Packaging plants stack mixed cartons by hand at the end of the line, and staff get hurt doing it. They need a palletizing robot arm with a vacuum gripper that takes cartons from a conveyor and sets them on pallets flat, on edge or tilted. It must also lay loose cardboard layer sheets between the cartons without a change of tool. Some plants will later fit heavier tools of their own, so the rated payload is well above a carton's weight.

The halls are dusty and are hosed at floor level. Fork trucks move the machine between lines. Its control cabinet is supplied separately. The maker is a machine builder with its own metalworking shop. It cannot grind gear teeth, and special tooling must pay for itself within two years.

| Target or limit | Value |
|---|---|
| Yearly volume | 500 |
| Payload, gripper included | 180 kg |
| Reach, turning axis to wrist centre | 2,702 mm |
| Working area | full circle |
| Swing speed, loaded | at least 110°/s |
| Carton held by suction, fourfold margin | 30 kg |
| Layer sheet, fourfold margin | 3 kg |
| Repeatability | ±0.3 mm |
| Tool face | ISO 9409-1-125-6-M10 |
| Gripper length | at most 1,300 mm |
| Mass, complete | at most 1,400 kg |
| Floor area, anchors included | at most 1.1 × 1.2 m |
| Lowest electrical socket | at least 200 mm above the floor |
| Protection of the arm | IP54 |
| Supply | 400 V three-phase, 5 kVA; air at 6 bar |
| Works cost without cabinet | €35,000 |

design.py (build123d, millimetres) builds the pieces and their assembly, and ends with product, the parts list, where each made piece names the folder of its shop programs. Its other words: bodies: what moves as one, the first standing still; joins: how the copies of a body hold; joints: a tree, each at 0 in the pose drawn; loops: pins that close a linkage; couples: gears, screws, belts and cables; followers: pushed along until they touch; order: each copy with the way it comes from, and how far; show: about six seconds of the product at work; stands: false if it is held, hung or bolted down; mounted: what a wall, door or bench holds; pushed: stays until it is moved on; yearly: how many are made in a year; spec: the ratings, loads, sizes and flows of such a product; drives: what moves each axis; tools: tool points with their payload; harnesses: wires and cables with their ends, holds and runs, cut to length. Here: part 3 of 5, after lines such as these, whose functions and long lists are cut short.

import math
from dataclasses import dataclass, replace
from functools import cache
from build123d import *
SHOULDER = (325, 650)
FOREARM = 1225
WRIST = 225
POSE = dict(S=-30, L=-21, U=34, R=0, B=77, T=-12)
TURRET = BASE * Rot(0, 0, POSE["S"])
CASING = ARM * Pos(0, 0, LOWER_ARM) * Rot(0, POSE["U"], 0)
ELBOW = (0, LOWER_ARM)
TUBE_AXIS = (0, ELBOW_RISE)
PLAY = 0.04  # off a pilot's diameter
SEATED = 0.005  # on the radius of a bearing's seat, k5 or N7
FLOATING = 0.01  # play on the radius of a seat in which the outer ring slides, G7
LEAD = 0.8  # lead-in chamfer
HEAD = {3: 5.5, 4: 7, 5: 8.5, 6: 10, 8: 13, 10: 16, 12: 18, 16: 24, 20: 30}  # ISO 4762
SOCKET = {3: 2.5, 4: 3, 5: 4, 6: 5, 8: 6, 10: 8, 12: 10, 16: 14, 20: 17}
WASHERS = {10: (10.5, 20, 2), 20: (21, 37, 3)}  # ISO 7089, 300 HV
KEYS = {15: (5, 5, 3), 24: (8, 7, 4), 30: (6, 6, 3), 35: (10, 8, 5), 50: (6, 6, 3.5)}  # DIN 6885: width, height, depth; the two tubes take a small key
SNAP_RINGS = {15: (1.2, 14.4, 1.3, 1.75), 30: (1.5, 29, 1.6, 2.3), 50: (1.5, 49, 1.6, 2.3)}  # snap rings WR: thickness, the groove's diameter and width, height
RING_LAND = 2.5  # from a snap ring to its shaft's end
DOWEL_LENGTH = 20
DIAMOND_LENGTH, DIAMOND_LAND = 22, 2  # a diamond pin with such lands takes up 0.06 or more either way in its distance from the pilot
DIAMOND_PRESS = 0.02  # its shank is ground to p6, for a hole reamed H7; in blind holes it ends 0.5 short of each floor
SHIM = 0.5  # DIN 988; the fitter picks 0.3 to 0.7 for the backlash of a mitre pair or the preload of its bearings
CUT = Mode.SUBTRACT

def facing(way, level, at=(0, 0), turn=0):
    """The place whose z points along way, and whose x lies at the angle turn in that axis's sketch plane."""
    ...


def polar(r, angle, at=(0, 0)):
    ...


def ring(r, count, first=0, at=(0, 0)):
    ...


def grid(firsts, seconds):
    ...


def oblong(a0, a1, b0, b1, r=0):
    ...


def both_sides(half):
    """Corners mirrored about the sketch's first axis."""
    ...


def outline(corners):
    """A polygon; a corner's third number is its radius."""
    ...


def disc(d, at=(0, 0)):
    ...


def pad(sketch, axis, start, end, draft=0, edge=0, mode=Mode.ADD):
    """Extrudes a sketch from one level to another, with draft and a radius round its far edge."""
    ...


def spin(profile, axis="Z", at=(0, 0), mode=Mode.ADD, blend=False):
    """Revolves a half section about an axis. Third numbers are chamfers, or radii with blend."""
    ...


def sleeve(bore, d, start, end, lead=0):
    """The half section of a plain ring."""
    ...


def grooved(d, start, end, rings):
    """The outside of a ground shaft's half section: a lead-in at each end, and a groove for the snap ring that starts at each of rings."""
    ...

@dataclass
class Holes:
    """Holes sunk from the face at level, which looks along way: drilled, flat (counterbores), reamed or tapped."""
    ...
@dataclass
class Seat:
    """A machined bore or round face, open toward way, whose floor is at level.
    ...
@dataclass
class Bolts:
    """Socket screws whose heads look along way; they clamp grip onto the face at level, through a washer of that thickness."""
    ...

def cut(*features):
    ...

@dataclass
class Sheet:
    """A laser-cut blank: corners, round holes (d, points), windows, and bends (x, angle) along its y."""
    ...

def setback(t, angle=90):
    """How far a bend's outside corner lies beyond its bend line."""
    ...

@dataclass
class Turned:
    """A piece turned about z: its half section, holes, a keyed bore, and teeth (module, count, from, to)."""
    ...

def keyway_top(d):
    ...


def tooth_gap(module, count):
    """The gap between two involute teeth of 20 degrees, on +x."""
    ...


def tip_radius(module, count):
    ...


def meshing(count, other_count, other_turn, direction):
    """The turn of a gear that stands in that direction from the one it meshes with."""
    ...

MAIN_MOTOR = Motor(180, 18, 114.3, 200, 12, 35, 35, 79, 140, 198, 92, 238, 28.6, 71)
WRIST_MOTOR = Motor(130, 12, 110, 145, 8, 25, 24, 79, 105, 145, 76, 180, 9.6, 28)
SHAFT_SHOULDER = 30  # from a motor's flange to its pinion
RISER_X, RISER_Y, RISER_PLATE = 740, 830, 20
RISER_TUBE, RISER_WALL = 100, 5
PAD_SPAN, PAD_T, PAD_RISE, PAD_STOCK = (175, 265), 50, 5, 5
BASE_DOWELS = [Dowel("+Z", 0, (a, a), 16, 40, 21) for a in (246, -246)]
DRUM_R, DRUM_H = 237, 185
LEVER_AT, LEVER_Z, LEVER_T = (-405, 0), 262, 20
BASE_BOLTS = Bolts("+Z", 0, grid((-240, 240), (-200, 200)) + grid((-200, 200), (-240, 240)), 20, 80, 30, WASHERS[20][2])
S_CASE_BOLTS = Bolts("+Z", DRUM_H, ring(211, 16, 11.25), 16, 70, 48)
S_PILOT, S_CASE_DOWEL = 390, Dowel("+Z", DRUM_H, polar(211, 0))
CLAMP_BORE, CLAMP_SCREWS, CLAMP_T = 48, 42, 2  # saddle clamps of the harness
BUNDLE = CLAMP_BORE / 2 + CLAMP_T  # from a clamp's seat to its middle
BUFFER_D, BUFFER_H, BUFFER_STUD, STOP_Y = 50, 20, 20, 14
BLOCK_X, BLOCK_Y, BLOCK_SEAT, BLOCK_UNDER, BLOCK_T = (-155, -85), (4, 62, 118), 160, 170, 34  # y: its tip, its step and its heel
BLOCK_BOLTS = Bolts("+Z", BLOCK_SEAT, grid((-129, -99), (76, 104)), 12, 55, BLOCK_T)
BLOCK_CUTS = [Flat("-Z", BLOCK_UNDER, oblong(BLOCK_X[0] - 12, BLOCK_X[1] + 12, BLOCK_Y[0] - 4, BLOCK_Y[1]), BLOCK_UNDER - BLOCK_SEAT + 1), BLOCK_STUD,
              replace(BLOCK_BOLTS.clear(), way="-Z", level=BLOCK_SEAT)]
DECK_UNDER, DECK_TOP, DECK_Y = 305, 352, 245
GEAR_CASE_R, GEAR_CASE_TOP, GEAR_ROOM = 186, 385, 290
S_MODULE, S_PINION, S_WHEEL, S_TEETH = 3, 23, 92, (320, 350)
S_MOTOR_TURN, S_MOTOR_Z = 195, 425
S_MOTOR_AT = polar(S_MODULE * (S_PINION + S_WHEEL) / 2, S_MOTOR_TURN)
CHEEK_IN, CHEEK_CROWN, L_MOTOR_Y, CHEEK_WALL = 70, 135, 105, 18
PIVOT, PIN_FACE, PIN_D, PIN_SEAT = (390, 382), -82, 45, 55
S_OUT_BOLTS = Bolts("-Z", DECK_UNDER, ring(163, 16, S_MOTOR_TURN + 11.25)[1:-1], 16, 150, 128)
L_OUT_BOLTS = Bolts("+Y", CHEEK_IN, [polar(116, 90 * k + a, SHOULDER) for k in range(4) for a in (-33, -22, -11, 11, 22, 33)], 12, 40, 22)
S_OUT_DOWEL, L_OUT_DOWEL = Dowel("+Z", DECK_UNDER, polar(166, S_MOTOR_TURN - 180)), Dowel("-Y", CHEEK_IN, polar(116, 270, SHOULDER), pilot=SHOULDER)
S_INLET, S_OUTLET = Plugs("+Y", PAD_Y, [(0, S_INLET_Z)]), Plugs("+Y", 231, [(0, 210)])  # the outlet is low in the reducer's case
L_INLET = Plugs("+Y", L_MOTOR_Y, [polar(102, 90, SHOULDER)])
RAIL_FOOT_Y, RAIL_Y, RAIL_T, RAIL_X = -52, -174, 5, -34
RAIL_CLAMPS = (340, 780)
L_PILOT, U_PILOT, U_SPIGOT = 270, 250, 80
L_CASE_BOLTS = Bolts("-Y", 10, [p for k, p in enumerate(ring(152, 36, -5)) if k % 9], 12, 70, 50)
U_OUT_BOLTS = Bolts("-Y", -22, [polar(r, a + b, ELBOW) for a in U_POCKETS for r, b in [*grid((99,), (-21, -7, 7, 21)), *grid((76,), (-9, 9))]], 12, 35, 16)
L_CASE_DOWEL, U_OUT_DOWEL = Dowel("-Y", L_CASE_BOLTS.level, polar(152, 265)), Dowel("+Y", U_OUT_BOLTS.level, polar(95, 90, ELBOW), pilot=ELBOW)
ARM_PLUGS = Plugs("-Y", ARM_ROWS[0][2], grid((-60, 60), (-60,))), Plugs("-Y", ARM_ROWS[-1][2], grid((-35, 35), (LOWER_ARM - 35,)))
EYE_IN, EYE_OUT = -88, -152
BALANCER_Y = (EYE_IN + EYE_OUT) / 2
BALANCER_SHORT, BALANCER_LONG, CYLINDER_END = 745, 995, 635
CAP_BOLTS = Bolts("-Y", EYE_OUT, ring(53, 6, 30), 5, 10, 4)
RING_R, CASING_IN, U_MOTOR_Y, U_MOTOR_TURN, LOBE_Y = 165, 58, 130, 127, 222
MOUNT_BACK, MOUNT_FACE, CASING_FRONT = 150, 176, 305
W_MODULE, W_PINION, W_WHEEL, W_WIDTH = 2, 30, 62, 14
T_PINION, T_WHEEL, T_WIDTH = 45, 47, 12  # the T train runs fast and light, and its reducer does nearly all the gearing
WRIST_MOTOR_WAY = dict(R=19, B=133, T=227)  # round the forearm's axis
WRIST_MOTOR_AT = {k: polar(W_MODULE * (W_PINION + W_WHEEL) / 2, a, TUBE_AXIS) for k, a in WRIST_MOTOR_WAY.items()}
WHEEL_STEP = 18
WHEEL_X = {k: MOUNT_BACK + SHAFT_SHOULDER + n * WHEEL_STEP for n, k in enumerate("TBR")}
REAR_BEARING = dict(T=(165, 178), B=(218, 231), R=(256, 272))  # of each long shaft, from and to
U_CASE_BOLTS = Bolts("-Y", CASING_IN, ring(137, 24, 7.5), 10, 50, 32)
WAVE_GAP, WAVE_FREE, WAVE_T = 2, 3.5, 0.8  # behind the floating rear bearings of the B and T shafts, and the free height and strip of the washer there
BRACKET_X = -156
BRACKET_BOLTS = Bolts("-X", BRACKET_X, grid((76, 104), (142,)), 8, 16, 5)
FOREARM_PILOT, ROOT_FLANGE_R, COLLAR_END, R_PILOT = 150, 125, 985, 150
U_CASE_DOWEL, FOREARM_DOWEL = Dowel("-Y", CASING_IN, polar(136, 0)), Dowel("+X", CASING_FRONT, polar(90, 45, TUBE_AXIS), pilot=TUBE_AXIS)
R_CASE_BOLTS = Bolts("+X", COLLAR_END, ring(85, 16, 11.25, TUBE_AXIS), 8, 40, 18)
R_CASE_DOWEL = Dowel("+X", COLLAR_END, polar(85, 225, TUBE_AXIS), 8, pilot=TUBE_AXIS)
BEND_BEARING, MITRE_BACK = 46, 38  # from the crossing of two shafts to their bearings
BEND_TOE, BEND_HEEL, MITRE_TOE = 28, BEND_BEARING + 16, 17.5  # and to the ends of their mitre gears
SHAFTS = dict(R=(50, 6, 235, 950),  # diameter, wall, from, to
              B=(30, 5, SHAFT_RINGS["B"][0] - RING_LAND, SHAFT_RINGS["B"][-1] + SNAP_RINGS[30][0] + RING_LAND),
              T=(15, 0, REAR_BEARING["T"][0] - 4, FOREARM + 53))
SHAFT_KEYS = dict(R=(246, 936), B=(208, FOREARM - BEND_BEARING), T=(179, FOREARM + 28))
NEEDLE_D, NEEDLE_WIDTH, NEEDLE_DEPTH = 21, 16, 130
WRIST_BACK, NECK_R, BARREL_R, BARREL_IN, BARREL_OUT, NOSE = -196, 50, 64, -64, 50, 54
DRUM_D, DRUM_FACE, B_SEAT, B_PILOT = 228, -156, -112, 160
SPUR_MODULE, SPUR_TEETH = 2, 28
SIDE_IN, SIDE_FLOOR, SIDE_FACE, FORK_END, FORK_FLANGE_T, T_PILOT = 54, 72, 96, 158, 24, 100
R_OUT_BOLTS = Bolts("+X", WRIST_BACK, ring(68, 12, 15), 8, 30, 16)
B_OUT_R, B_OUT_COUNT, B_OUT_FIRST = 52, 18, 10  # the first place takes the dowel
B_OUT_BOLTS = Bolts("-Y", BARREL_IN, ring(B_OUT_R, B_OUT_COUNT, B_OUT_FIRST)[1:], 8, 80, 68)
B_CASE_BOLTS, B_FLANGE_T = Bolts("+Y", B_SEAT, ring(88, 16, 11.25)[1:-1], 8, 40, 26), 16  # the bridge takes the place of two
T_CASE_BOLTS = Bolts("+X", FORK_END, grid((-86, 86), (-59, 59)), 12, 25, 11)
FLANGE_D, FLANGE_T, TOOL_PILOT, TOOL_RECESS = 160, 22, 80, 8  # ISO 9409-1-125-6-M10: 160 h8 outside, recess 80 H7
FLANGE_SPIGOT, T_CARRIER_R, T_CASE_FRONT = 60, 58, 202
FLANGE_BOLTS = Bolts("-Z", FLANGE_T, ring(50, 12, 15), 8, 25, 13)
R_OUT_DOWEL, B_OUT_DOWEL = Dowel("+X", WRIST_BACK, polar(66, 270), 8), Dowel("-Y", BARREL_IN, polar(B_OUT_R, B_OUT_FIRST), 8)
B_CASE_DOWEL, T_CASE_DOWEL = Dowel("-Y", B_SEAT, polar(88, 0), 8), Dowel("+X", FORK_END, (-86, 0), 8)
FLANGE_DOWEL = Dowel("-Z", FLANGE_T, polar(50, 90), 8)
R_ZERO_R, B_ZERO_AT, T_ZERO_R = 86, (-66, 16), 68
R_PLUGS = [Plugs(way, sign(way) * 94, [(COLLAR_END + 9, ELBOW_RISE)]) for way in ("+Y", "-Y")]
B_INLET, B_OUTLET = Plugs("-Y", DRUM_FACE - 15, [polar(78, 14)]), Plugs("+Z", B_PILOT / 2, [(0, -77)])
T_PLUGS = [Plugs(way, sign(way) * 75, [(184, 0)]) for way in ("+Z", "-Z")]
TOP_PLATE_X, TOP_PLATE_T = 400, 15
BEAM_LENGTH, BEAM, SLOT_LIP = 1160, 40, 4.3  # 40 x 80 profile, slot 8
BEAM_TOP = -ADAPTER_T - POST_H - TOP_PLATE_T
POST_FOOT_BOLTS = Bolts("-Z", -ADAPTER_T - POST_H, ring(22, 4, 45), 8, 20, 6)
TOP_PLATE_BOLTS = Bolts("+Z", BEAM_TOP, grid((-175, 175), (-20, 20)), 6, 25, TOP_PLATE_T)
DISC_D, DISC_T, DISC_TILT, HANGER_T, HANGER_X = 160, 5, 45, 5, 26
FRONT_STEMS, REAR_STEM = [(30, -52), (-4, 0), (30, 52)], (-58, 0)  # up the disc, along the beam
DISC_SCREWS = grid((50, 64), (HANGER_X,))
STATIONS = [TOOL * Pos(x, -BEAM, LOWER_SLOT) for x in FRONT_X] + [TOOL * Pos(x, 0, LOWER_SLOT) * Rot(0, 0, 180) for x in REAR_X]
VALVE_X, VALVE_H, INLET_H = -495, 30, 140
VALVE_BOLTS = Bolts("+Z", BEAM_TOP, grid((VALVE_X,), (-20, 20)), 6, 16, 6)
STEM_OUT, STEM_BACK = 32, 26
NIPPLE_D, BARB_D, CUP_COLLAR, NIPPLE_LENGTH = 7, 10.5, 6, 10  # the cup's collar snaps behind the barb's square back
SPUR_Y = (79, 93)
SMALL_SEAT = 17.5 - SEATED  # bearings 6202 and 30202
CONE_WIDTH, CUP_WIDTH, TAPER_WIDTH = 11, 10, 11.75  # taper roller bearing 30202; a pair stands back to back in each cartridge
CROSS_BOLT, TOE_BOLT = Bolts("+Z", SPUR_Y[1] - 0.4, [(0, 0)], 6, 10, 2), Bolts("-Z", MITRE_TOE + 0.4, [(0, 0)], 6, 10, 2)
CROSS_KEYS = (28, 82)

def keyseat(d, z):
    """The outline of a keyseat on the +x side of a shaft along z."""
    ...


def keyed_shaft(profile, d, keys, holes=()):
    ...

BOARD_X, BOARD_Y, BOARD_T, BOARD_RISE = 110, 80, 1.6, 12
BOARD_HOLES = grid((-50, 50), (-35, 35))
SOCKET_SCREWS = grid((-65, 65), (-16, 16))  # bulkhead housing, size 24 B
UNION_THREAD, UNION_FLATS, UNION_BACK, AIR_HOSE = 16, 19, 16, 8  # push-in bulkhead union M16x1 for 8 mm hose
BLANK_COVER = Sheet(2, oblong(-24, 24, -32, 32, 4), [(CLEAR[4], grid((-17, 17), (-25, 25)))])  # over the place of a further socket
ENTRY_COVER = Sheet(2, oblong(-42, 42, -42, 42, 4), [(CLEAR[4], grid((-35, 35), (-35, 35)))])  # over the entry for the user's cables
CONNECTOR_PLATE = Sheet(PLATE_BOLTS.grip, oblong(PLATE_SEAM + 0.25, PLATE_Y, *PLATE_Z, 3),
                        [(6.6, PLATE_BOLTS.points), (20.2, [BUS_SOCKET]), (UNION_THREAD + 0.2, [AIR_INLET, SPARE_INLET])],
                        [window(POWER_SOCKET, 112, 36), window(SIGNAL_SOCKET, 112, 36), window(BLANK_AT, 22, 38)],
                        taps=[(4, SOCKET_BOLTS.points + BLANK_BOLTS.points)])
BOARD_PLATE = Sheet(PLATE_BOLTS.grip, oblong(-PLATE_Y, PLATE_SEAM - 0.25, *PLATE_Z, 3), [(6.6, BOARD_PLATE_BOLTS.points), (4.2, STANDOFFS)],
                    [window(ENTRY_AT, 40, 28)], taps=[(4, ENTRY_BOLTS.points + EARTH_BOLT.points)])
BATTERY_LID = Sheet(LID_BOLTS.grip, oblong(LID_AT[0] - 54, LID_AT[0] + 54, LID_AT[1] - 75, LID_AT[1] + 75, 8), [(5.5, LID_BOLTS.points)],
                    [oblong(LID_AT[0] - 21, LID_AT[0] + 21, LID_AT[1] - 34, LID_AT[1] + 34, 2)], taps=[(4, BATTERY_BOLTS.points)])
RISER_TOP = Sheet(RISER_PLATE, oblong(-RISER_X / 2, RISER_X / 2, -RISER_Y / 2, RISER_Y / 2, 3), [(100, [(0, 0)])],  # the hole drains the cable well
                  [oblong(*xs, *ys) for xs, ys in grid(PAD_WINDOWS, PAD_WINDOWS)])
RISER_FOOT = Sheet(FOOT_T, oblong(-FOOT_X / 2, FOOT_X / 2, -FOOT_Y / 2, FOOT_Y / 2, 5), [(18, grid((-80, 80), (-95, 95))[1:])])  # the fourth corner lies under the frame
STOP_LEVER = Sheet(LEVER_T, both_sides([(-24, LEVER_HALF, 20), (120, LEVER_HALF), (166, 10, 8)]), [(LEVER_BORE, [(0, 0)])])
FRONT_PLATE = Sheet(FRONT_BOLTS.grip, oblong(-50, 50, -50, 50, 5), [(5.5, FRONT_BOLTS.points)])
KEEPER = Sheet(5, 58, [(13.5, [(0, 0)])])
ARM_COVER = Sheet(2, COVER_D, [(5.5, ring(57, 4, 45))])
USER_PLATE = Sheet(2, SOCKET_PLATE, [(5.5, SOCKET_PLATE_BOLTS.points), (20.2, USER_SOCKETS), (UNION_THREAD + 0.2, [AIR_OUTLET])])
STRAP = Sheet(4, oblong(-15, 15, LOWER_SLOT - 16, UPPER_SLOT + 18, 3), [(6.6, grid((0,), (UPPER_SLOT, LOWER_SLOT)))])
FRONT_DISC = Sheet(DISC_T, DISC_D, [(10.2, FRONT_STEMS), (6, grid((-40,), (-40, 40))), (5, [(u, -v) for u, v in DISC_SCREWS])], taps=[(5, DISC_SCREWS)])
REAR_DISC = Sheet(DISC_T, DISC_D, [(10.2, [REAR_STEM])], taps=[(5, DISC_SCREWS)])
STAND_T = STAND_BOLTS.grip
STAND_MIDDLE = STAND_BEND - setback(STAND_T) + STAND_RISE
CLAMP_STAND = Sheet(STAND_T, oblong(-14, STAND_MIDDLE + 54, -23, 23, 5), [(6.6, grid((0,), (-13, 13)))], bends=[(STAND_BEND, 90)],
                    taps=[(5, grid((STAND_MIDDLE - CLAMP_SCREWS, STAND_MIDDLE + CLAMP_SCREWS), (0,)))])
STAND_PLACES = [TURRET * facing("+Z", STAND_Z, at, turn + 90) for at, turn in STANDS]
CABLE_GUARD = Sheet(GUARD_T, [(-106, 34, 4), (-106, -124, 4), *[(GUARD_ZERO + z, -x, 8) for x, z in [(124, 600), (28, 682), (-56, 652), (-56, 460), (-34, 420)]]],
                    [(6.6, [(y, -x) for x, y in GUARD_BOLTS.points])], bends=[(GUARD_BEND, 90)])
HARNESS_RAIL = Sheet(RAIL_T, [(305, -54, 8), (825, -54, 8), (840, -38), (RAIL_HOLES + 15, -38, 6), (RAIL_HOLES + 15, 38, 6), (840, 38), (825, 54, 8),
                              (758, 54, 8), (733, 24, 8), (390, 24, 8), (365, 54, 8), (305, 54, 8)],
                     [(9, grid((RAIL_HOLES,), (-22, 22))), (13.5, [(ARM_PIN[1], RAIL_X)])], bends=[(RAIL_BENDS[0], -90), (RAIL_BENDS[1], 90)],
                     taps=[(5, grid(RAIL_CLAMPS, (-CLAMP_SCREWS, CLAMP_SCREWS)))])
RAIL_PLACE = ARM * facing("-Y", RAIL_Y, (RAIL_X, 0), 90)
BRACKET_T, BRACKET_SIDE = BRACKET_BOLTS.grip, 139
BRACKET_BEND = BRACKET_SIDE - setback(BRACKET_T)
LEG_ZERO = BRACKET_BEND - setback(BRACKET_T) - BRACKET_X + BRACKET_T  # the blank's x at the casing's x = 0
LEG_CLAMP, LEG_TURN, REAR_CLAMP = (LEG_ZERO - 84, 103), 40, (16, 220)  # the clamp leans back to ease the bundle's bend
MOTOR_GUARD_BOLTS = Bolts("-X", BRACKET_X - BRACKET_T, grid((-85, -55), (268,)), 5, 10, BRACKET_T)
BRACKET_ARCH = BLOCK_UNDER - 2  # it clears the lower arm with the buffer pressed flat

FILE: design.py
CABLE_BRACKET = Sheet(BRACKET_T, [(-122, 128, 6), (-64, 128, 6), (-64, BRACKET_ARCH, 6), (90, BRACKET_ARCH, 6), (108, 60, 8), (LEG_ZERO - 96, 60, 8),
                                  (LEG_ZERO - 36, 104, 8), (LEG_ZERO - 40, 138, 8), (116, 138, 4), (116, 262, 8), (92, 290, 8), (-84, 290, 8), (-122, 240, 8)],
                      [(9, [(-y, z) for y, z in BRACKET_BOLTS.points]), (5.5, [(-60, 268)])], bends=[(BRACKET_BEND, -90)],
                      taps=[(5, ring(CLAMP_SCREWS, 2, LEG_TURN, LEG_CLAMP) + ring(CLAMP_SCREWS, 2, 90, REAR_CLAMP) + [(-y, z) for y, z in MOTOR_GUARD_BOLTS.points])])
BRACKET_PLACE = CASING * facing("-X", BRACKET_X, turn=180)
SHIELD_ZERO = BRACKET_BEND - setback(BRACKET_T) - MOTOR_GUARD_BOLTS.under_head
MOTOR_GUARD = Sheet(BRACKET_T, [(40, 248, 6), (SHIELD_ZERO + 20, 248, 6), (SHIELD_ZERO + 12, 414, 6), (SHIELD_ZERO - 140, 410, 6), (SHIELD_ZERO - 146, 290, 3), (40, 290, 6)],
                    [(5.5, [(-y, z) for y, z in MOTOR_GUARD_BOLTS.points])], [oblong(SHIELD_ZERO - 124, SHIELD_ZERO - 4, 293, 362, 6)], [(BRACKET_BEND, -90)])

HANGER_DROP, HANGER_REACH, HANGER_KNEE = 34, 78, 33  # the knee lies that far up the disc
HANGER_BENDS = HANGER_DROP - setback(HANGER_T), HANGER_DROP + HANGER_REACH - 2 * setback(HANGER_T) - setback(HANGER_T, DISC_TILT)
DISC_ZERO = HANGER_BENDS[1] - setback(HANGER_T, DISC_TILT) - HANGER_KNEE
HANGER = Sheet(HANGER_T, oblong(-14, DISC_ZERO + 72, -12, 12, 3), [(6.6, [(0, 0)]), (5.5, [(DISC_ZERO + u, 0) for u, _ in DISC_SCREWS])],
               bends=[(HANGER_BENDS[0], 90), (HANGER_BENDS[1], DISC_TILT)])
HANGER_PLACES = [station * facing("-Y", 0, (HANGER_X, 0), -90) for station in STATIONS]
DISC_PLACES = [place * HANGER.panel(2) * Pos(DISC_ZERO, -HANGER_X, -DISC_T) for place in HANGER_PLACES]
STEM_PLACES = [place * Pos(*at) for place in DISC_PLACES[:6] for at in FRONT_STEMS] + [place * Pos(*REAR_STEM) for place in DISC_PLACES[6:]]

CLAMPS = {  # each clamp's seat; the bundle runs along its y
    "turret": [place * CLAMP_STAND.panel(1) * Pos(STAND_MIDDLE, 0, STAND_T) * Rot(0, 0, 180) for place in STAND_PLACES],
    "lower arm": [RAIL_PLACE * Pos(z, 0, RAIL_T) * Rot(0, 0, -90) for z in RAIL_CLAMPS],
    "upper arm": [BRACKET_PLACE * CABLE_BRACKET.panel(1) * Pos(*LEG_CLAMP, BRACKET_T) * Rot(0, 0, LEG_TURN),
                  BRACKET_PLACE * Pos(*REAR_CLAMP) * Rot(0, 180, 0) * Rot(0, 0, -90)]}
CLAMP_PLACES = [place for places in CLAMPS.values() for place in places]
CLAMP_BOLTS = Bolts("+Z", 0, ring(CLAMP_SCREWS, 2), 5, 10, 5)


def make_riser_top():
    return RISER_TOP.part()


@cache
def make_riser_foot():
    return RISER_FOOT.part()


PAD_HOLES = [Holes("+Z", 0, [p for p in BASE_BOLTS.points if min(p) > 0], BASE_BOLTS.d, PAD_T, "tapped", True), BASE_DOWELS[0].tight()]


@cache
def make_riser_pad():
    with BuildPart() as block:
        pad(oblong(*PAD_SPAN, *PAD_SPAN), "Z", -PAD_T, 0)
        cut(*PAD_HOLES)
    return block.part


def make_stop_block():
    with BuildPart() as block:
        pad(oblong(*BLOCK_X, *BLOCK_Y[::2]), "Z", BLOCK_SEAT, BLOCK_BOLTS.under_head)
        cut(*BLOCK_CUTS)
    return block.part


def make_front_plate():
    return FRONT_PLATE.part()


def make_connector_plate():
    return CONNECTOR_PLATE.part()


def make_board_plate():
    return BOARD_PLATE.part()


def make_blank_cover():
    return BLANK_COVER.part()


def make_entry_cover():
    return ENTRY_COVER.part()


def make_battery_lid():
    return BATTERY_LID.part()


def make_stop_lever():
    return STOP_LEVER.part()


def make_keeper():
    return KEEPER.part()


def make_arm_cover():
    return ARM_COVER.part()


def make_user_plate():
    return USER_PLATE.part()


@cache
def make_clamp_stand():
    return CLAMP_STAND.part()


def make_cable_guard():
    return CABLE_GUARD.part()


def make_harness_rail():
    return HARNESS_RAIL.part()


def make_cable_bracket():
    return CABLE_BRACKET.part()


def make_motor_guard():
    return MOTOR_GUARD.part()


@cache
def make_strap():
    return STRAP.part()


@cache
def make_hanger():
    return HANGER.part()


@cache
def make_front_disc():
    return FRONT_DISC.part()


@cache
def make_rear_disc():
    return REAR_DISC.part()


TOP_PLATE_CUTS = [POST_FOOT_BOLTS.sunk(9), POST_FOOT_BOLTS.clear(), replace(TOP_PLATE_BOLTS.clear(), way="-Z", level=BEAM_TOP)]


def make_top_plate():
    with BuildPart() as plate:
        pad(oblong(-TOP_PLATE_X / 2, TOP_PLATE_X / 2, -BEAM, BEAM), "Z", BEAM_TOP, BEAM_TOP + TOP_PLATE_T)
        cut(*TOP_PLATE_CUTS)
    return plate.part


RISER_CORNER = 10
RISER_VENT = Holes("+Y", RISER_TUBE / 2, [(0, 0)], 6, RISER_WALL, through=True)


def riser_tube(length):
    """A box section along x, mitred at both ends; +y is the inside of the frame."""
    half, inner = RISER_TUBE / 2, RISER_TUBE / 2 - RISER_WALL
    with BuildPart() as tube:
        pad(oblong(-half, half, -half, half, RISER_CORNER), "X", -length / 2, length / 2)
        pad(oblong(-inner, inner, -inner, inner, RISER_CORNER - RISER_WALL), "X", -length / 2, length / 2, mode=CUT)
        pad([(-length / 2, -half), (length / 2, -half), (length / 2 - RISER_TUBE, half), (RISER_TUBE - length / 2, half)], "Z", -half, half, mode=Mode.INTERSECT)
        cut(RISER_VENT)
    return tube.part


@cache
def make_riser_front_tube():
    return riser_tube(RISER_X)


@cache
def make_riser_side_tube():
    return riser_tube(RISER_Y)


def beam_section():
    """The 40 x 80 profile with six slots of 8: its outline and its hollows."""
    slot = [(4.1, 0), (4.1, SLOT_LIP), (10, SLOT_LIP), (10, 7.5), (5.3, 12.2)]
    slot = [(-a, depth) for a, depth in slot] + slot[::-1]
    corners = []
    for turn, reach, half, middles in ((0, 20, 40, (-20, 20)), (90, 40, 20, (0,)), (180, 20, 40, (-20, 20)), (270, 40, 20, (0,))):
        side = [(2 - half, 0), *[(m + a, depth) for m in middles for a, depth in slot], (half - 2, 0)]
        corners += [tuple(round(v, 2) for v in polar(depth - reach, turn + 90, polar(a, turn))) for a, depth in side]
    middle = both_sides([(-12, 3), (-7.5, 9), (-7.5, 17), (7.5, 17), (7.5, 9), (12, 3)])
    return corners, [middle, *[[(round(a, 2), round(b, 2)) for a, b in ring(3.5, 8, 22.5, (y, 0))] for y in (-20, 20)]]


@cache
def make_beam():
    corners, hollows = beam_section()
    with BuildPart() as beam:
        pad(corners, "X", -BEAM_LENGTH / 2, BEAM_LENGTH / 2)
        for hollow in hollows:
            pad(hollow, "X", -BEAM_LENGTH / 2, BEAM_LENGTH / 2, mode=CUT)
    return beam.part


# ---------------------------------------------------------------- bought: motors
GAP = 0.05  # between the fixed and the moving part of a bought unit


def octagon(square, corner):
    half = square / 2
    return both_sides([(-half, half - corner), (corner - half, half), (half - corner, half), (half, half - corner)])


def motor_sockets(motor):
    """The mouths of the power and the encoder socket, each with z outward."""
    if motor is MAIN_MOTOR:
        return facing("+X", 108, (0, 168)), facing("+X", 66, (0, 219))
    return facing("+Z", 158, (52, 15)), facing("+Z", 158, (52, -15))


def motor_stator(motor):
    half, shoulder = motor.square / 2, motor.shaft / 2 + 3
    with BuildPart() as stator:
        pad(oblong(-half, half, -half, half, half / 4), "Z", 0, motor.flange)
        spin([(0, -5), ((motor.pilot - PLAY) / 2, -5, 0.5), ((motor.pilot - PLAY) / 2, 0), (0, 0)])
        pad(octagon(motor.square - 4, 0.29 * motor.square), "Z", motor.flange, motor.stator_end)
        for a, b in grid((-0.3 * half, 0, 0.3 * half), (2 - half, half - 2)):  # cooling ribs
            pad(oblong(a - 3, a + 3, b - 2, b + 2), "Z", motor.flange, motor.stator_end - 6)
            pad(oblong(b - 2, b + 2, a - 3, a + 3), "Z", motor.flange, motor.stator_end - 6)
        spin([(0, -5), (shoulder + GAP, -5), (shoulder + GAP, 24), (0.55 * half + 0.6, 24), (0.55 * half + 0.6, motor.stator_end - 14),
              (12 + GAP, motor.stator_end - 14), (12 + GAP, motor.stator_end), (0, motor.stator_end)], mode=CUT)
        spin(sleeve(117.5, 125.5, 0, 2.4), mode=CUT)  # O-ring groove
        cut(motor.bolts("+Z", 0, (0, 0)).clear())
    return stator.part


def shaft_bolt(motor):
    return Bolts("-Z", -motor.shaft_length, [(0, 0)], motor.screw, *((25, 5) if motor is MAIN_MOTOR else (20, 4)))


def motor_rotor(motor):
    r, drum, (width, height, depth) = (motor.shaft - 0.02) / 2, 0.275 * motor.square, KEYS[motor.shaft]
    back, brake = motor.stator_end - 14 - GAP, motor.stator_end + 8
    with BuildPart() as rotor:
        spin([(0, -motor.shaft_length), (r, -motor.shaft_length, 1), (r, -SHAFT_SHOULDER), (motor.shaft / 2 + 3, -SHAFT_SHOULDER),
              (motor.shaft / 2 + 3, 24 + GAP), (drum, 24 + GAP), (drum, back), (12, back), (12, brake), (drum, brake), (drum, brake + 5),
              (5, brake + 5), (5, motor.brake_end + 12), (24, motor.brake_end + 12), (24, motor.brake_end + 14), (0, motor.brake_end + 14)])
        pad(oblong(r - depth, r - depth + height, 0.01 - width / 2, width / 2 - 0.01), "Z", 4 - motor.shaft_length, -SHAFT_SHOULDER - 4)
        cut(shaft_bolt(motor).tapped())
    return rotor.part


def motor_brake(motor):
    half, room = motor.square / 2, 0.275 * motor.square + 1
    with BuildPart() as brake:
        pad(octagon(motor.square - 1, 0.3 * motor.square), "Z", motor.stator_end, motor.brake_end, edge=5)
        if motor is MAIN_MOTOR:
            for x, side in grid(range(-36, 37, 9), (-1, 1)):  # fins
                pad(oblong(x - 2, x + 2, side * 50, side * half), "Z", motor.brake_end - 6, motor.brake_end, mode=CUT)
            pad(oblong(-17, 17, 151, 185, 4), "X", half - 2, half + 6)
            pad(disc(26, (0, 168)), "X", half, 108)
        else:
            pad(disc(19, (52, 15)), "Z", motor.brake_end - 5, 158)
            pad(disc(14, (52, -15)), "Z", motor.brake_end - 5, 158)
        spin([(0, motor.stator_end), (13, motor.stator_end), (13, motor.stator_end + 7.8), (room, motor.stator_end + 7.8),
              (room, motor.stator_end + 13.2), (8, motor.stator_end + 13.2), (8, motor.brake_end), (0, motor.brake_end)], mode=CUT)
    return brake.part


def motor_encoder(motor):
    with BuildPart() as encoder:
        pad(disc(motor.cap), "Z", motor.brake_end, motor.length, 2, 4)
        if motor is MAIN_MOTOR:
            pad(disc(16, (0, 219)), "X", 40, 66)
        pad(disc(motor.cap - 20), "Z", motor.brake_end, motor.brake_end + 16, mode=CUT)
    return encoder.part


@cache
def make_main_stator():
    return motor_stator(MAIN_MOTOR)


@cache
def make_main_rotor():
    return motor_rotor(MAIN_MOTOR)


@cache
def make_main_brake():
    return motor_brake(MAIN_MOTOR)


@cache
def make_main_encoder():
    return motor_encoder(MAIN_MOTOR)


@cache
def make_wrist_stator():
    return motor_stator(WRIST_MOTOR)


@cache
def make_wrist_rotor():
    return motor_rotor(WRIST_MOTOR)


@cache
def make_wrist_brake():
    return motor_brake(WRIST_MOTOR)


@cache
def make_wrist_encoder():
    return motor_encoder(WRIST_MOTOR)


# ---------------------------------------------------------------- bought: cycloidal reducers
def race(r, rib, start, end, gap=0.0):
    """The step by which a reducer's main bearings hold its parts together, rising along the axis."""
    return [(r + gap, start - gap), (rib + gap, start - gap), (rib + gap, end + gap), (r + gap, end + gap)]


def revolved(profile, axis="Z", at=(0, 0), features=(), groove=None):
    with BuildPart() as piece:
        spin(profile, axis, at)
        if groove:
            spin(groove, axis, at, CUT)
        cut(*features)
    return piece.part


def make_swing_case():
    pilot = (S_PILOT - PLAY) / 2
    with BuildPart() as case:
        spin([(182 + GAP, 174), (pilot, 174, LEAD), (pilot, DRUM_H), (231, DRUM_H, 1), (231, S_CASE_BOLTS.under_head), (227, 237), (227, 292, 5),
              (182 + GAP, 292), *race(182, 190, 205, 270, GAP)[::-1]])
        for x, y in S_CASE_BOLTS.points:
            pad(Rot(0, 0, math.degrees(math.atan2(y, x))) * outline(oblong(195, 260, -17, 17, 15)), "Z", S_CASE_BOLTS.under_head, 300, mode=CUT)
        cut(S_CASE_BOLTS.clear(), S_CASE_DOWEL.slip(), *S_OUTLET.ports(42))
    return case.part


def make_swing_carrier():
    pilot, under = (GEAR_ROOM - PLAY) / 2, S_OUT_BOLTS.under_head
    return revolved([(70 + GAP, under), (182, under), *race(182, 190, 205, 270), (182, DECK_UNDER), (pilot, DECK_UNDER), (pilot, DECK_UNDER + 6, LEAD),
                     (70 + GAP, DECK_UNDER + 6), *race(70, 76, 250, 280, GAP)[::-1]], features=[S_OUT_BOLTS.clear(), S_OUT_DOWEL.tight()],
                    groove=sleeve(295.5, 303.5, DECK_UNDER - 2.4, DECK_UNDER))


def make_swing_centre_gear():
    tip, (low, high) = tip_radius(S_MODULE, S_WHEEL), S_TEETH
    return Turned([(62, 230), (70, 230), *race(70, 76, 250, 280), (70, low), (tip, low), (tip, high), (65, high, LEAD), (65, high - 12), (62, high - 12)],
                  teeth=(S_MODULE, S_WHEEL, low, high)).part()


def input_room(motor_face):
    """The bore of a carrier for its input gear, from the motor's side inward."""
    return [*race(27, 31, motor_face - 93, motor_face - 85, GAP)[::-1], (27 + GAP, motor_face - 96), (16, motor_face - 96), (16, motor_face - 126), (0, motor_face - 126)]


@cache
def make_input_gear():
    with BuildPart() as gear:
        spin([(0, -125), (14, -125), (14, -95), (27, -95), *race(27, 31, -93, -85), (27, -SHAFT_SHOULDER), (17.5, -SHAFT_SHOULDER, LEAD), (17.5, -81), (0, -81)])
        pad(oblong(0, keyway_top(35), -5, 5), "Z", -81, -SHAFT_SHOULDER, mode=CUT)
    return gear.part


def make_shoulder_case():
    pilot, face = (L_PILOT - PLAY) / 2, L_CASE_BOLTS.level
    return revolved([(112 + GAP, -35), (15, -35), (15, -21), (0, -21), (0, -39), (127, -39, 4), (127, -4), (pilot, -4, LEAD), (pilot, face), (162.5, face, 1), (162.5, 45), (140, 45), (140, 64),
                     (128.5, 64), (128.5, 39), (112 + GAP, 39), *race(112, 119, -20, 20, GAP)[::-1]], "Y",
                    features=[L_CASE_BOLTS.tapped(), L_CASE_DOWEL.tight(), Holes("-Y", -39, ARM_PLUGS[0].points, 6, 4)])


def make_shoulder_carrier():
    pilot = (MAIN_MOTOR.pilot - PLAY) / 2
    return revolved([(16, -34), (112, -34), *race(112, 119, -20, 20), (112, 40), (128, 40), (128, CHEEK_IN), (pilot, CHEEK_IN), (pilot, CHEEK_IN + 6, LEAD),
                     (27 + GAP, CHEEK_IN + 6), *input_room(L_MOTOR_Y)[:-2]], "Y", SHOULDER,
                    [L_OUT_BOLTS.tapped(), L_OUT_DOWEL.slip(), Holes("+Y", CHEEK_IN, L_INLET.points, 6, CHEEK_IN + 34),
                     Seat("+Y", CHEEK_IN - 2.4, 17.5, 2.4, L_INLET.points[0], spigot=9.5)], sleeve(117.5, 125.5, CHEEK_IN - 2.4, CHEEK_IN))


def make_elbow_case():
    pilot, back = (U_PILOT - PLAY) / 2, U_CASE_BOLTS.under_head
    return revolved([(110 + GAP, -14), (123, -14, 2), (123, back), (145, back), (145, CASING_IN), (pilot, CASING_IN), (pilot, 70, LEAD), (118, 70),
                     (118, 92, 2), (110 + GAP, 92), *race(110, 116, 15, 50, GAP)[::-1]], "Y", features=[U_CASE_BOLTS.clear(), U_CASE_DOWEL.slip()])


def make_elbow_carrier():
    pilot, face = (U_SPIGOT - PLAY) / 2, U_OUT_BOLTS.level
    return revolved([(0, face - 4), (pilot, face - 4, LEAD), (pilot, face), (110, face), *race(110, 116, 15, 50), (110, 92), (27 + GAP, 92),
                     *input_room(U_MOTOR_Y)], "Y", ELBOW, [U_OUT_BOLTS.tapped(), U_OUT_DOWEL.slip(), Holes("-Y", face, ARM_PLUGS[1].points, 6, 92 - face)],
                    sleeve(117.5, 125.5, face, face + 2.4))


def make_roll_case():
    pilot, front = (R_PILOT - PLAY) / 2, R_CASE_BOLTS.under_head
    return revolved([(60 + GAP, 925), (70, 925, 1), (70, 971), (pilot, 971, LEAD), (pilot, COLLAR_END), (94, COLLAR_END, 1), (94, front, 1), (76, front),
                     (76, front + 6), (60 + GAP, front + 6), *race(60, 65, 955, 990, GAP)[::-1]], "X", TUBE_AXIS,
                    [R_CASE_BOLTS.clear(), R_CASE_DOWEL.slip(), Holes("+X", front, [polar(R_ZERO_R, 90, TUBE_AXIS)], 6, 10),
                     *[holes for plug in R_PLUGS for holes in plug.ports(35)]])


def make_roll_carrier():
    pilot = 43 - PLAY / 2
    return revolved([(33 + GAP, -300), (60, -300), *race(60, 65, -270, -235), (60, -215.5), (77, -215.5), (77, WRIST_BACK), (pilot, WRIST_BACK),
                     (pilot, WRIST_BACK + 6, LEAD), (18, WRIST_BACK + 6), (18, -249), (33 + GAP, -249), *race(33, 37, -268, -256, GAP)[::-1]],
                    "X", features=[R_OUT_BOLTS.tapped(), R_OUT_DOWEL.tight()])


def make_roll_input():
    end = SHAFTS["R"][3] + WAVE_GAP  # the shaft's end floats in this bore
    with BuildPart() as gear:
        spin([(25.01, 920, LEAD), (33, 920), *race(33, 37, FOREARM - 268, FOREARM - 256), (33, 975), (18, 975), (18, end), (25.01, end)])
        pad(oblong(0, keyway_top(50), -3, 3), "Z", 920, end, mode=CUT)
    return gear.part


def make_bend_case():
    pilot, back = (B_PILOT - PLAY) / 2, B_SEAT - B_FLANGE_T
    shield = [(62 + GAP, back - 14), (17, back - 14), (17, -121), (0, -121), (0, back - 19), (72, back - 19, 2), (72, back)]
    access = Holes("-Y", back - 19, ring(B_OUT_R, B_OUT_COUNT, B_OUT_FIRST + POSE["B"]), 15, 5)
    return revolved([*shield, (96, back), (96, B_SEAT, 0.5), (pilot, B_SEAT), (pilot, -68, 2), (62 + GAP, -68), *race(62, 68, -110, -85, GAP)[::-1]],
                    "Y", features=[B_CASE_BOLTS.tapped(B_FLANGE_T), B_CASE_DOWEL.slip(), access, *B_OUTLET.ports(19)])


def make_bend_carrier():
    pilot, back = 40 - PLAY / 2, B_OUT_BOLTS.under_head
    return revolved([(19 + GAP, back), (62, back), *race(62, 68, -110, -85), (62, BARREL_IN), (pilot, BARREL_IN), (pilot, BARREL_IN + 2, 0.5), (36, BARREL_IN + 2),
                     (36, BARREL_IN - 1), (19 + GAP, BARREL_IN - 1), *race(19, 23, -100, -85, GAP)[::-1]], "Y", features=[B_OUT_BOLTS.clear(), B_OUT_DOWEL.slip()])


def keyed_input(profile, d, z):
    """A reducer's input shaft, with its key."""
    with BuildPart() as shaft:
        spin(profile)
        pad(keyseat(d, z), "X", 0, d / 2 + KEYS[d][1] - KEYS[d][2])
    return shaft.part


def make_bend_input():
    clip = BEND_TOE - SNAP_RINGS[30][0]
    journal = grooved(30, clip - RING_LAND, BEND_HEEL, [clip])[:-2]
    return keyed_input([(0, clip - RING_LAND), *journal, (15, BEND_HEEL), (19, BEND_HEEL), *race(19, 23, 85, 100), (19, 120), (0, 120)], 30, BEND_BEARING)


def make_twist_case():
    pilot = (T_PILOT - PLAY) / 2
    with BuildPart() as case:
        pad(oblong(-102, 99, -73, 73, 13), "X", FORK_END, T_CASE_BOLTS.under_head)
        spin([(0, FORK_END - 3.5), (pilot, FORK_END - 3.5, 0.5), (pilot, FORK_END + 2), (72, FORK_END + 2), (75, FORK_END + 14), (75, T_CASE_FRONT, 1), (0, T_CASE_FRONT)], "X")
        spin([(0, 150), (11 + GAP, 150), (11 + GAP, 163), (T_CARRIER_R + GAP, 163), *race(T_CARRIER_R, 63, 175, 192, GAP),
              (T_CARRIER_R + GAP, T_CASE_FRONT), (0, T_CASE_FRONT)], "X", mode=CUT)
        cut(T_CASE_BOLTS.clear(), T_CASE_DOWEL.slip(T_CASE_BOLTS.grip), Holes("+X", T_CASE_FRONT, [(-T_ZERO_R, 0)], 6, 8), *[plug.tapped(13) for plug in T_PLUGS])
    return case.part


def make_twist_carrier():
    return revolved([(0, FLANGE_T + 5), (FLANGE_SPIGOT / 2, FLANGE_T + 5), (FLANGE_SPIGOT / 2, FLANGE_T, 0.5), (T_CARRIER_R, FLANGE_T),
                     *race(T_CARRIER_R, 63, WRIST - 192, WRIST - 175), (T_CARRIER_R, 61), (11 + GAP, 61), *race(11, 15, 42, 52, GAP)[::-1], (11 + GAP, 34), (0, 34)],
                    features=[FLANGE_BOLTS.tapped(), FLANGE_DOWEL.tight()])


def make_twist_input():
    return keyed_shaft([(0, TOE_BOLT.level), (7.5, TOE_BOLT.level, 0.5), (7.5, MITRE_BACK), (11, MITRE_BACK), *race(11, 15, 61, 71), (11, 78), (0, 78)],
                       15, CROSS_KEYS[:1], [TOE_BOLT.tapped()])


# ---------------------------------------------------------------- bought: balancer, gears, bearings, seals, fasteners
def make_balancer_cylinder():
    with BuildPart() as cylinder:
        spin([(0, EYE_OUT - 8), (40, EYE_OUT - 8, LEAD), (40, EYE_OUT), (63, EYE_OUT, 5), (63, EYE_IN, 5), (0, EYE_IN)], "Y")
        pad([(-56, 20), (56, 20), (36, 190), (-36, 190)], "Y", EYE_IN - 12, EYE_OUT + 12)
        spin([(0, 50), (28, 50), (40, 90), (40, CYLINDER_END, 2), (0, CYLINDER_END)], at=(0, BALANCER_Y))
        pad(ring(10, 6, 0, (BALANCER_Y, 205)), "X", 36, 48)  # charging valve under its cap
        spin([(0, BALANCER_SHORT - 410), (32 + GAP, BALANCER_SHORT - 410), (32 + GAP, BALANCER_LONG - 385), (18 + GAP, BALANCER_LONG - 385),
              (18 + GAP, CYLINDER_END), (0, CYLINDER_END)], at=(0, BALANCER_Y), mode=CUT)
        spin([(0, EYE_OUT - 8), (33, EYE_OUT - 8), (33, EYE_OUT), (PIN_D / 2, EYE_OUT), (PIN_D / 2, EYE_IN), (0, EYE_IN)], "Y", mode=CUT)
        cut(CAP_BOLTS.tapped())
    return cylinder.part


def make_balancer_rod():
    """Piston, rod, dust tube and upper eye."""
    with BuildPart() as rod:
        spin([(0, -410), (32, -410), (32, -385), (18, -385), (18, -108), (41.5, -108), (41.5, -520), (44, -520), (44, -100, 4), (24, -92), (22, -30), (0, -30)],
             at=(0, BALANCER_Y))
        spin(sleeve(PIN_D, 88, EYE_OUT, EYE_IN, 4), "Y")
    return rod.part


def spur_gear(module, count, bore, teeth, hub=(), recess=(), holes=(), keyed=True):
    """From a gear maker, to drawing: case hardened and then ground on flanks, bore and hub

    teeth: from, to. hub: its diameter and its far end. recess: a step of the bore at the side away from the hub, diameter and depth.
    """
    tip, (face, back) = tip_radius(module, count), teeth
    end = hub[1] if hub else back
    floor = face + math.copysign(recess[1], back - face) if recess else face
    mouth = [(bore / 2, floor), (recess[0] / 2, floor), (recess[0] / 2, face, 0.5)] if recess else [(bore / 2, face, 0.3)]
    boss = [(hub[0] / 2, back), (hub[0] / 2, end, 0.5)] if hub else []
    return Turned([*mouth, (tip, face), (tip, back), *boss, (bore / 2, end, 0.3)], holes, bore * keyed, (module, count, *sorted(teeth))).part()


PINION_END = -WRIST_MOTOR.shaft_length - 1
PINION_LENGTH = -SHAFT_SHOULDER - PINION_END - WHEEL_STEP  # a spacer fills the rest of the motor's shaft
DOG_THREAD, DOG_POINT = 8, 4  # ISO 4028 M8x12
DOG_HOLE = Holes("+Y", 34, [(0, SHAFT_KEYS["R"][0] - WHEEL_X["R"])], 8, 9.5, "tapped", True)


def make_swing_pinion():
    teeth = [z - S_MOTOR_Z for z in S_TEETH]
    return spur_gear(S_MODULE, S_PINION, MAIN_MOTOR.shaft, teeth, (56, -SHAFT_SHOULDER), (46, PINION_END - teeth[0]))


@cache
def make_wrist_pinion(count, width):
    return spur_gear(W_MODULE, count, WRIST_MOTOR.shaft, (0, width), (40, PINION_LENGTH))


def make_roll_wheel():
    return spur_gear(W_MODULE, W_WHEEL, 50, (0, W_WIDTH), (2 * DOG_HOLE.level, REAR_BEARING["R"][0] - WHEEL_X["R"]),
                     (55 + 2 * FLOATING, REAR_BEARING["B"][1] + WAVE_GAP - WHEEL_X["R"]), [DOG_HOLE])


def make_bend_wheel():
    return spur_gear(W_MODULE, W_WHEEL, 30, (0, W_WIDTH), (42, REAR_BEARING["B"][0] - WHEEL_X["B"]))


def make_twist_wheel():
    return spur_gear(W_MODULE, T_WHEEL, 15, (T_WIDTH, 0), (30 + 2 * SEATED, REAR_BEARING["T"][0] - WHEEL_X["T"]))


@cache
def make_spur_gear():
    return spur_gear(SPUR_MODULE, SPUR_TEETH, 15, SPUR_Y[::-1], (24, SIDE_FLOOR))


def make_idler_gear():
    return spur_gear(SPUR_MODULE, SPUR_TEETH, 30, SPUR_Y[::-1], (44, SPUR_Y[0] - 1), (2 * SMALL_SEAT, 13), keyed=False)


def mitre_gear(module, count, width, bore, face, hub):
    """A hardened mitre gear along +z, with the point of its cones at the origin and its small end at face."""
    pitch, slant = module * count / 2, math.sqrt(0.5)
    toe = 1 - width * slant / pitch
    root, tip = (pitch - 1.25 * module * slant, pitch + 1.25 * module * slant), (pitch + module * slant, pitch - module * slant)
    back_cone = Plane((pitch, 0, pitch), x_dir=(1, 0, -1), z_dir=(1, 0, 1))
    heel = back_cone * (Pos(-pitch / slant, 0) * tooth_gap(module, count / slant))
    gap = Solid.make_loft([heel.transform_geometry(Matrix([[k, 0, 0, 0], [0, k, 0, 0], [0, 0, k, 0]])).outer_wire() for k in (toe - 0.05, 1.05)], True)
    with BuildPart() as gear:
        spin([(bore / 2, face), (toe * root[0] - 0.5, face), (toe * tip[0], toe * tip[1]), tip,
              (root[0] - 1, root[1] + 1), (hub[0][0], root[1] + 1), *hub, (bore / 2, hub[-1][1])])
        add([Rot(0, 0, (k + 0.5) * 360 / count) * gap for k in range(count)], mode=CUT)
        half = KEYS[bore][0] / 2
        pad(oblong(0, keyway_top(bore), -half, half), "Z", 0, hub[-1][1], mode=CUT)
    return gear.part


@cache
def make_bend_mitre():
    return mitre_gear(3, 22, 11, 30, BEND_TOE, [(28, BEND_BEARING - SHIM), (25 + SEATED, BEND_BEARING - SHIM), (25 + SEATED, BEND_HEEL, 0.5)])


@cache
def make_twist_mitre():
    return mitre_gear(2.5, 18, 10, 15, MITRE_TOE, [(16, MITRE_BACK - SHIM)])


BEARINGS = {"6202": (15, 35, 11), "6006": (30, 55, 13), "6010": (50, 80, 16), "6814": (70, 90, 10)}

@cache
def make_inner_ring(name):
    bore, d, width = BEARINGS[name]
    r = bore / 2 + 0.16 * (d - bore)
    return revolved([(bore / 2, 0, 0.3), (r, 0), *race(r, r - 1, 0.3 * width, 0.7 * width), (r, width), (bore / 2, width, 0.3)])


@cache
def make_outer_ring(name):
    """With the balls and seals."""
    bore, d, width = BEARINGS[name]
    r, land = bore / 2 + 0.16 * (d - bore) + GAP, d / 2 - 0.16 * (d - bore)
    return revolved([(r, 0.4), (land, 0.4), (land, 0), (d / 2, 0, 0.3), (d / 2, width, 0.3), (land, width), (land, width - 0.4), (r, width - 0.4),
                     *race(r, r - 1, 0.3 * width + GAP, 0.7 * width - GAP)[::-1]])


@cache
def make_taper_cone():
    """With its rollers; its back lies on z = 0."""
    return revolved([(7.5, 0, 0.3), (12.5, 0), (12.5, 2.5), (16 - GAP, 2.5), (14 - GAP, 10.5), (10.5, 10.5), (10.5, CONE_WIDTH), (7.5, CONE_WIDTH, 0.3)])


@cache
def make_taper_cup():
    front = TAPER_WIDTH - CUP_WIDTH
    return revolved([(16, front), (17.5, front, 0.3), (17.5, TAPER_WIDTH, 0.3), (14, TAPER_WIDTH), (14, 10.5), (16, 2.5)])


@cache
def make_needle_bearing():
    """Cup, needles and seals are drawn as one ring"""
    return revolved(sleeve(SHAFTS["T"][0] + PLAY, NEEDLE_D, 0, NEEDLE_WIDTH, 0.5))


@cache
def make_snap_ring(d):
    t, groove, _, height = SNAP_RINGS[d]
    with BuildPart() as clip:
        spin(sleeve(groove, groove + 2 * height, 0, t))
        pad(oblong(-d, 0, -1.5, 1.5), "Z", 0, t, mode=CUT)
    return clip.part


def make_dog_screw():
    """Its shoulder lies on z = 0."""
    with BuildPart() as screw:
        spin([(0, -DOG_POINT), (2.75, -DOG_POINT, 0.3), (2.75, 0), (4, 0, 0.6), (4, DOG_THREAD), (0, DOG_THREAD)])
        pad(ring(4 / math.sqrt(3), 6), "Z", DOG_THREAD - 4, DOG_THREAD, mode=CUT)
    return screw.part


@cache
def make_wave_washer():
    """Three waves, pressed from WAVE_FREE to WAVE_GAP; they are drawn straight-sided and a little into the bearing"""
    t, crest = WAVE_T, WAVE_GAP + 0.2
    wave = [(-28, t), (-23, t), (-15, crest), (-10, crest), (10, t), (15, t), (23, crest), (28, crest)]
    with BuildPart() as washer:
        pad([*wave, *[(x, z - t) for x, z in wave[::-1]]], "Y", -28, 28)
        spin(sleeve(48, 54.5, 0, crest), mode=Mode.INTERSECT)
    return washer.part


@cache
def make_buffer():
    return revolved([(0, -BUFFER_STUD), (5, -BUFFER_STUD, 0.6), (5, 0), (BUFFER_D / 2, 0), (BUFFER_D / 2, BUFFER_H, 2), (0, BUFFER_H)])


@cache
def make_stop_pad():
    with BuildPart() as strip:
        pad(oblong(-30, 30, -LEVER_T / 2, LEVER_T / 2), "Z", 0, 8)
    return strip.part


def make_lip_seal(bore, d, width):
    r, rim = bore / 2, d / 2
    return revolved([(r + 2, 0), (rim, 0), (rim, width), (rim - 1.5, width), (rim - 1.5, 1.5), (r + 3, 1.5), (r + 2, width - 1), (r, width - 1), (r, width - 2)])


@cache
def make_o_ring(bore):
    with BuildPart() as o_ring:
        Torus(bore / 2 + 1.5, 1.5)
    return o_ring.part


@cache
def make_screw(d, length, captive=False):
    with BuildPart() as screw:
        spin([(0, -length), (d / 2, -length, min(0.6, d / 10)), (d / 2, 0), (HEAD[d] / 2, 0), (HEAD[d] / 2, d, d / 10), (0, d)])
        pad(ring(SOCKET[d] / math.sqrt(3), 6), "Z", 0.45 * d, d, mode=CUT)
        if captive:
            pad(disc(WASHERS[d][1]), "Z", 0, -WASHERS[d][2])
    return screw.part


@cache
def make_grease_plug():
    with BuildPart() as plug:
        spin([(0, -10), (4, -10, 0.6), (4, 0), (0, 0)])
        pad(ring(4 / math.sqrt(3), 6), "Z", -4, 0, mode=CUT)
    return plug.part


@cache
def make_thin_nut(d, flats, height):
    with BuildPart() as nut:
        pad(ring(flats / math.sqrt(3), 6), "Z", 0, height)
        pad(disc(d), "Z", 0, height, mode=CUT)
    return nut.part


@cache
def make_washer(bore, d, t):
    return revolved(sleeve(bore, d, 0, t))


@cache
def make_dowel(d, length=DOWEL_LENGTH):
    return revolved(sleeve(0, d, 0, length, d / 10))


@cache
def make_diamond_pin(d, length):
    """The shank is pressed in. The head, over an undercut, bears on two lands, which stand square to the line to the pilot"""
    shank, neck, middle = (d + DIAMOND_PRESS) / 2, d / 2 - 0.3, length / 2
    land = DIAMOND_LAND / 2, math.sqrt(d ** 2 - DIAMOND_LAND ** 2) / 2
    relief = both_sides([(0.35 * d, land[0]), land, (land[0], d), (d, d)])
    with BuildPart() as diamond:
        spin([(0, 0), (shank, 0, d / 10), (shank, middle - 0.5), (neck, middle - 0.5), (neck, middle + 0.5), (d / 2, middle + 0.5),
              (d / 2, length, d / 10), (0, length)])
        for side in (-1, 1):
            pad([(side * x, y) for x, y in relief], "Z", middle, length, mode=CUT)
    return diamond.part


@cache
def make_key(d):
    with BuildPart() as key:
        pad(keyseat(d, 0), "X", 0, KEYS[d][1])
    return key.part


# ---------------------------------------------------------------- electrics and air
def make_battery_board():
    with BuildPart() as board:
        pad(oblong(-BOARD_X / 2, BOARD_X / 2, -BOARD_Y / 2, BOARD_Y / 2), "Z", 0, BOARD_T)
        cut(Holes("+Z", BOARD_T, BOARD_HOLES, 3.2, BOARD_T))
    return board.part


def make_battery_box():
    with BuildPart() as box:
        pad(oblong(-26, 26, -50, 50, 6), "Z", 0, 4)
        pad(oblong(-24, 24, -37, 37, 5), "Z", 4, 16, 3, 2)
        pad(oblong(-20, 20, -33, 33, 3), "Z", 0, -22)
        cut(Holes("+Z", 4, ring(44, 2, 90), 4.5, 4))
    return box.part


@cache
def make_bulkhead_socket():
    with BuildPart() as socket:
        pad(oblong(-70, 70, -21.5, 21.5, 4), "Z", 0, 4)
        pad(oblong(-59, 59, -20, 20, 5), "Z", 4, 29)
        pad(oblong(-55, 55, -17, 17, 3), "Z", 0, -14)
        pad(oblong(-54, 54, -16, 16, 3), "Z", 16, 29, mode=CUT)
        for x in (-38, 38):  # pins of the locking levers
            pad(disc(7, (x, 10)), "Y", -26, 26)
        cut(Holes("+Z", 4, SOCKET_SCREWS, 4.5, 4))
    return socket.part


@cache
def make_user_socket():
    """With its screw cap."""
    return revolved([(0, -16), (10, -16), (10, 0), (16, 0), (16, 4), (13, 4), (13, 14), (17, 14), (17, 32, 2), (0, 32)])


@cache
def make_air_union():
    """Each end takes the hose 16 deep; collets and seals are left out"""
    hose, thread = AIR_HOSE / 2, UNION_THREAD / 2
    with BuildPart() as union:
        pad(ring(UNION_FLATS / math.sqrt(3), 6), "Z", 0, 6)
        spin([(0, -UNION_BACK), (7, -UNION_BACK, 0.5), (7, -13), (thread, -13), (thread, 0), (7.5, 6), (7.5, 22, 1), (0, 22)])
        spin([(0, -UNION_BACK), (hose, -UNION_BACK), (hose, 0), (3, 0), (3, 6), (hose, 6), (hose, 22), (0, 22)], mode=CUT)
    return union.part


def make_inlet_plug():
    with BuildPart() as plug:
        pad(ring(UNION_FLATS / math.sqrt(3), 6), "Z", 0, 6)
        spin([(0, -10), (UNION_THREAD / 2, -10, 0.5), (UNION_THREAD / 2, 0), (0, 0)])
    return plug.part


@cache
def make_saddle_clamp():  # strap and foot are drawn as one, and liners and grommet without their slit
    with BuildPart() as clamp:
        pad(oblong(-52, 52, -16, 16, 4), "Z", 0, CLAMP_BOLTS.grip)
        pad(disc(CLAMP_BORE + 3, (0, BUNDLE)), "Y", -18, 18)
        pad(disc(CLAMP_BORE, (0, BUNDLE)), "Y", -18, 18, mode=CUT)
        cut(CLAMP_BOLTS.clear())
    return clamp.part


@cache
def make_slot_nut():
    """Its z = 0 is the face of the profile."""
    with BuildPart() as nut:
        pad([(-3.9, -2), (-3.9, -SLOT_LIP), (-7, -SLOT_LIP), (-7, -8), (-4.5, -10.5), (4.5, -10.5), (7, -8), (7, -SLOT_LIP), (3.9, -SLOT_LIP), (3.9, -2)], "X", -10, 10)
        pad(disc(6), "Z", -11, 0, mode=CUT)
    return nut.part


@cache
def make_cup_stem():
    with BuildPart() as stem:
        tip, barb = -STEM_OUT - NIPPLE_LENGTH, -STEM_OUT - CUP_COLLAR
        spin([(0, tip), (3, tip), (BARB_D / 2, barb - 0.8), (BARB_D / 2, barb), (NIPPLE_D / 2, barb),
              (NIPPLE_D / 2, 0), (5, 0), (5, 16), (4.7, 16), (4.7, STEM_BACK), (0, STEM_BACK)])
        pad(ring(8, 6), "Z", -5, 0)
        pad(ring(6.5, 6), "Z", -STEM_OUT, 5 - STEM_OUT)
        pad(disc(3), "Z", tip, STEM_BACK, mode=CUT)
    return stem.part


@cache
def make_cup(d):
    """A bellows cup, with its neck on z = 0."""
    r, drop, bore, neck = d / 2, 0.5 * d, NIPPLE_D / 2 - 0.1, -NIPPLE_LENGTH
    return revolved([(bore, 0), (8, 0), (8, neck), (0.8 * r, neck - 0.3 * drop), (0.6 * r, neck - 0.55 * drop), (r, neck - drop), (r - 1.5, neck - drop),
                     (0.6 * r - 2, neck - 0.55 * drop), (0.8 * r - 2.5, neck - 0.3 * drop), (BARB_D / 2, neck - 1), (BARB_D / 2, -CUP_COLLAR), (bore, -CUP_COLLAR)])


EJECTOR_PORTS = [*[facing("+Z", 24, (x, 10)) for x in (-24, 0, 24)], facing("-Z", -24, (0, 10))]
EJECTOR_IN, EJECTOR_OUT = facing("-X", -44, (10, 0)), facing("+X", 44, (10, 0))
VALVE_PORT = (-20, 17)
VALVE_OUT = facing("+Y", 20, VALVE_PORT)
VALVE_SOCKET = facing("-X", -38, (0, VALVE_PORT[1]))  # M8, for the 24 V coil
INLET_TUBES = ring(9, 2)


@cache
def make_ejector():
    with BuildPart() as ejector:
        pad(oblong(-36, 36, -16, 16, 3), "Y", 0, 20)
        for port in (*EJECTOR_PORTS, EJECTOR_IN, EJECTOR_OUT):
            add(port * revolved(sleeve(4, 12, -8, 0)))
        cut(Holes("+Y", 20, [(0, 0)], 6.6, 20))
    return ejector.part


def make_blanking_plug():
    """Shuts the air line behind the last ejector."""
    return revolved([(0, -7), (2.05, -7, 0.5), (2.05, 0), (4.5, 0), (4.5, 12, 1), (0, 12)])


def make_valve():
    with BuildPart() as valve:
        pad(oblong(-30, 30, -28, 28, 5), "Z", 0, VALVE_BOLTS.grip)
        pad(oblong(-30, 30, -12, 12, 3), "Z", VALVE_BOLTS.grip, VALVE_H, edge=2)
        add(VALVE_OUT * revolved(sleeve(4, 12, -8, 0)))
        add(VALVE_SOCKET * revolved(sleeve(6, 8, -8, 0)))
        cut(Holes("+Z", VALVE_BOLTS.grip, ring(20, 2, 90), 6.6, VALVE_BOLTS.grip), Holes("+Z", VALVE_H, INLET_TUBES, 9.9, 10),
            Holes("+Z", VALVE_H, INLET_TUBES, 6.5, 16), Holes("+Y", 20, [VALVE_PORT], 4, 23), Holes("+X", 9, [(0, VALVE_PORT[1])], 5, 33))
    return valve.part


def make_y_fitting():
    with BuildPart() as fitting:
        pad(oblong(-18, 18, -9, 9, 8), "Z", -10, 16, edge=4)
        pad(disc(18), "Z", 14, 42, edge=1)
        cut(Holes("-Z", -10, INLET_TUBES, 9.9, 10), Holes("-Z", -10, INLET_TUBES, 6.5, 20), Holes("+Z", 42, [(0, 0)], 12, 36))
    return fitting.part


# ---------------------------------------------------------------- places
MOTORS = {"S": TURRET * facing("+Z", S_MOTOR_Z, S_MOTOR_AT, S_MOTOR_TURN + 90),
          "L": TURRET * facing("+Y", L_MOTOR_Y, SHOULDER, -90),
          "U": CASING * facing("+Y", U_MOTOR_Y, turn=U_MOTOR_TURN),
          **{k: CASING * facing("-X", MOUNT_BACK, WRIST_MOTOR_AT[k], turn) for k, turn in dict(R=90, B=90, T=90).items()}}
TWIST_TURN = -POSE["B"]  # the bend has carried the inner shaft round
ROTORS = {**MOTORS, "S": TURRET * facing("+Z", S_MOTOR_Z, S_MOTOR_AT, meshing(S_PINION, S_WHEEL, 0, S_MOTOR_TURN)),
          **{k: CASING * facing("-X", MOUNT_BACK, WRIST_MOTOR_AT[k], meshing(*stage, WRIST_MOTOR_WAY[k]))
             for k, stage in dict(R=(W_PINION, W_WHEEL, 90), B=(W_PINION, W_WHEEL, 90), T=(T_PINION, T_WHEEL, 90 + TWIST_TURN)).items()}}
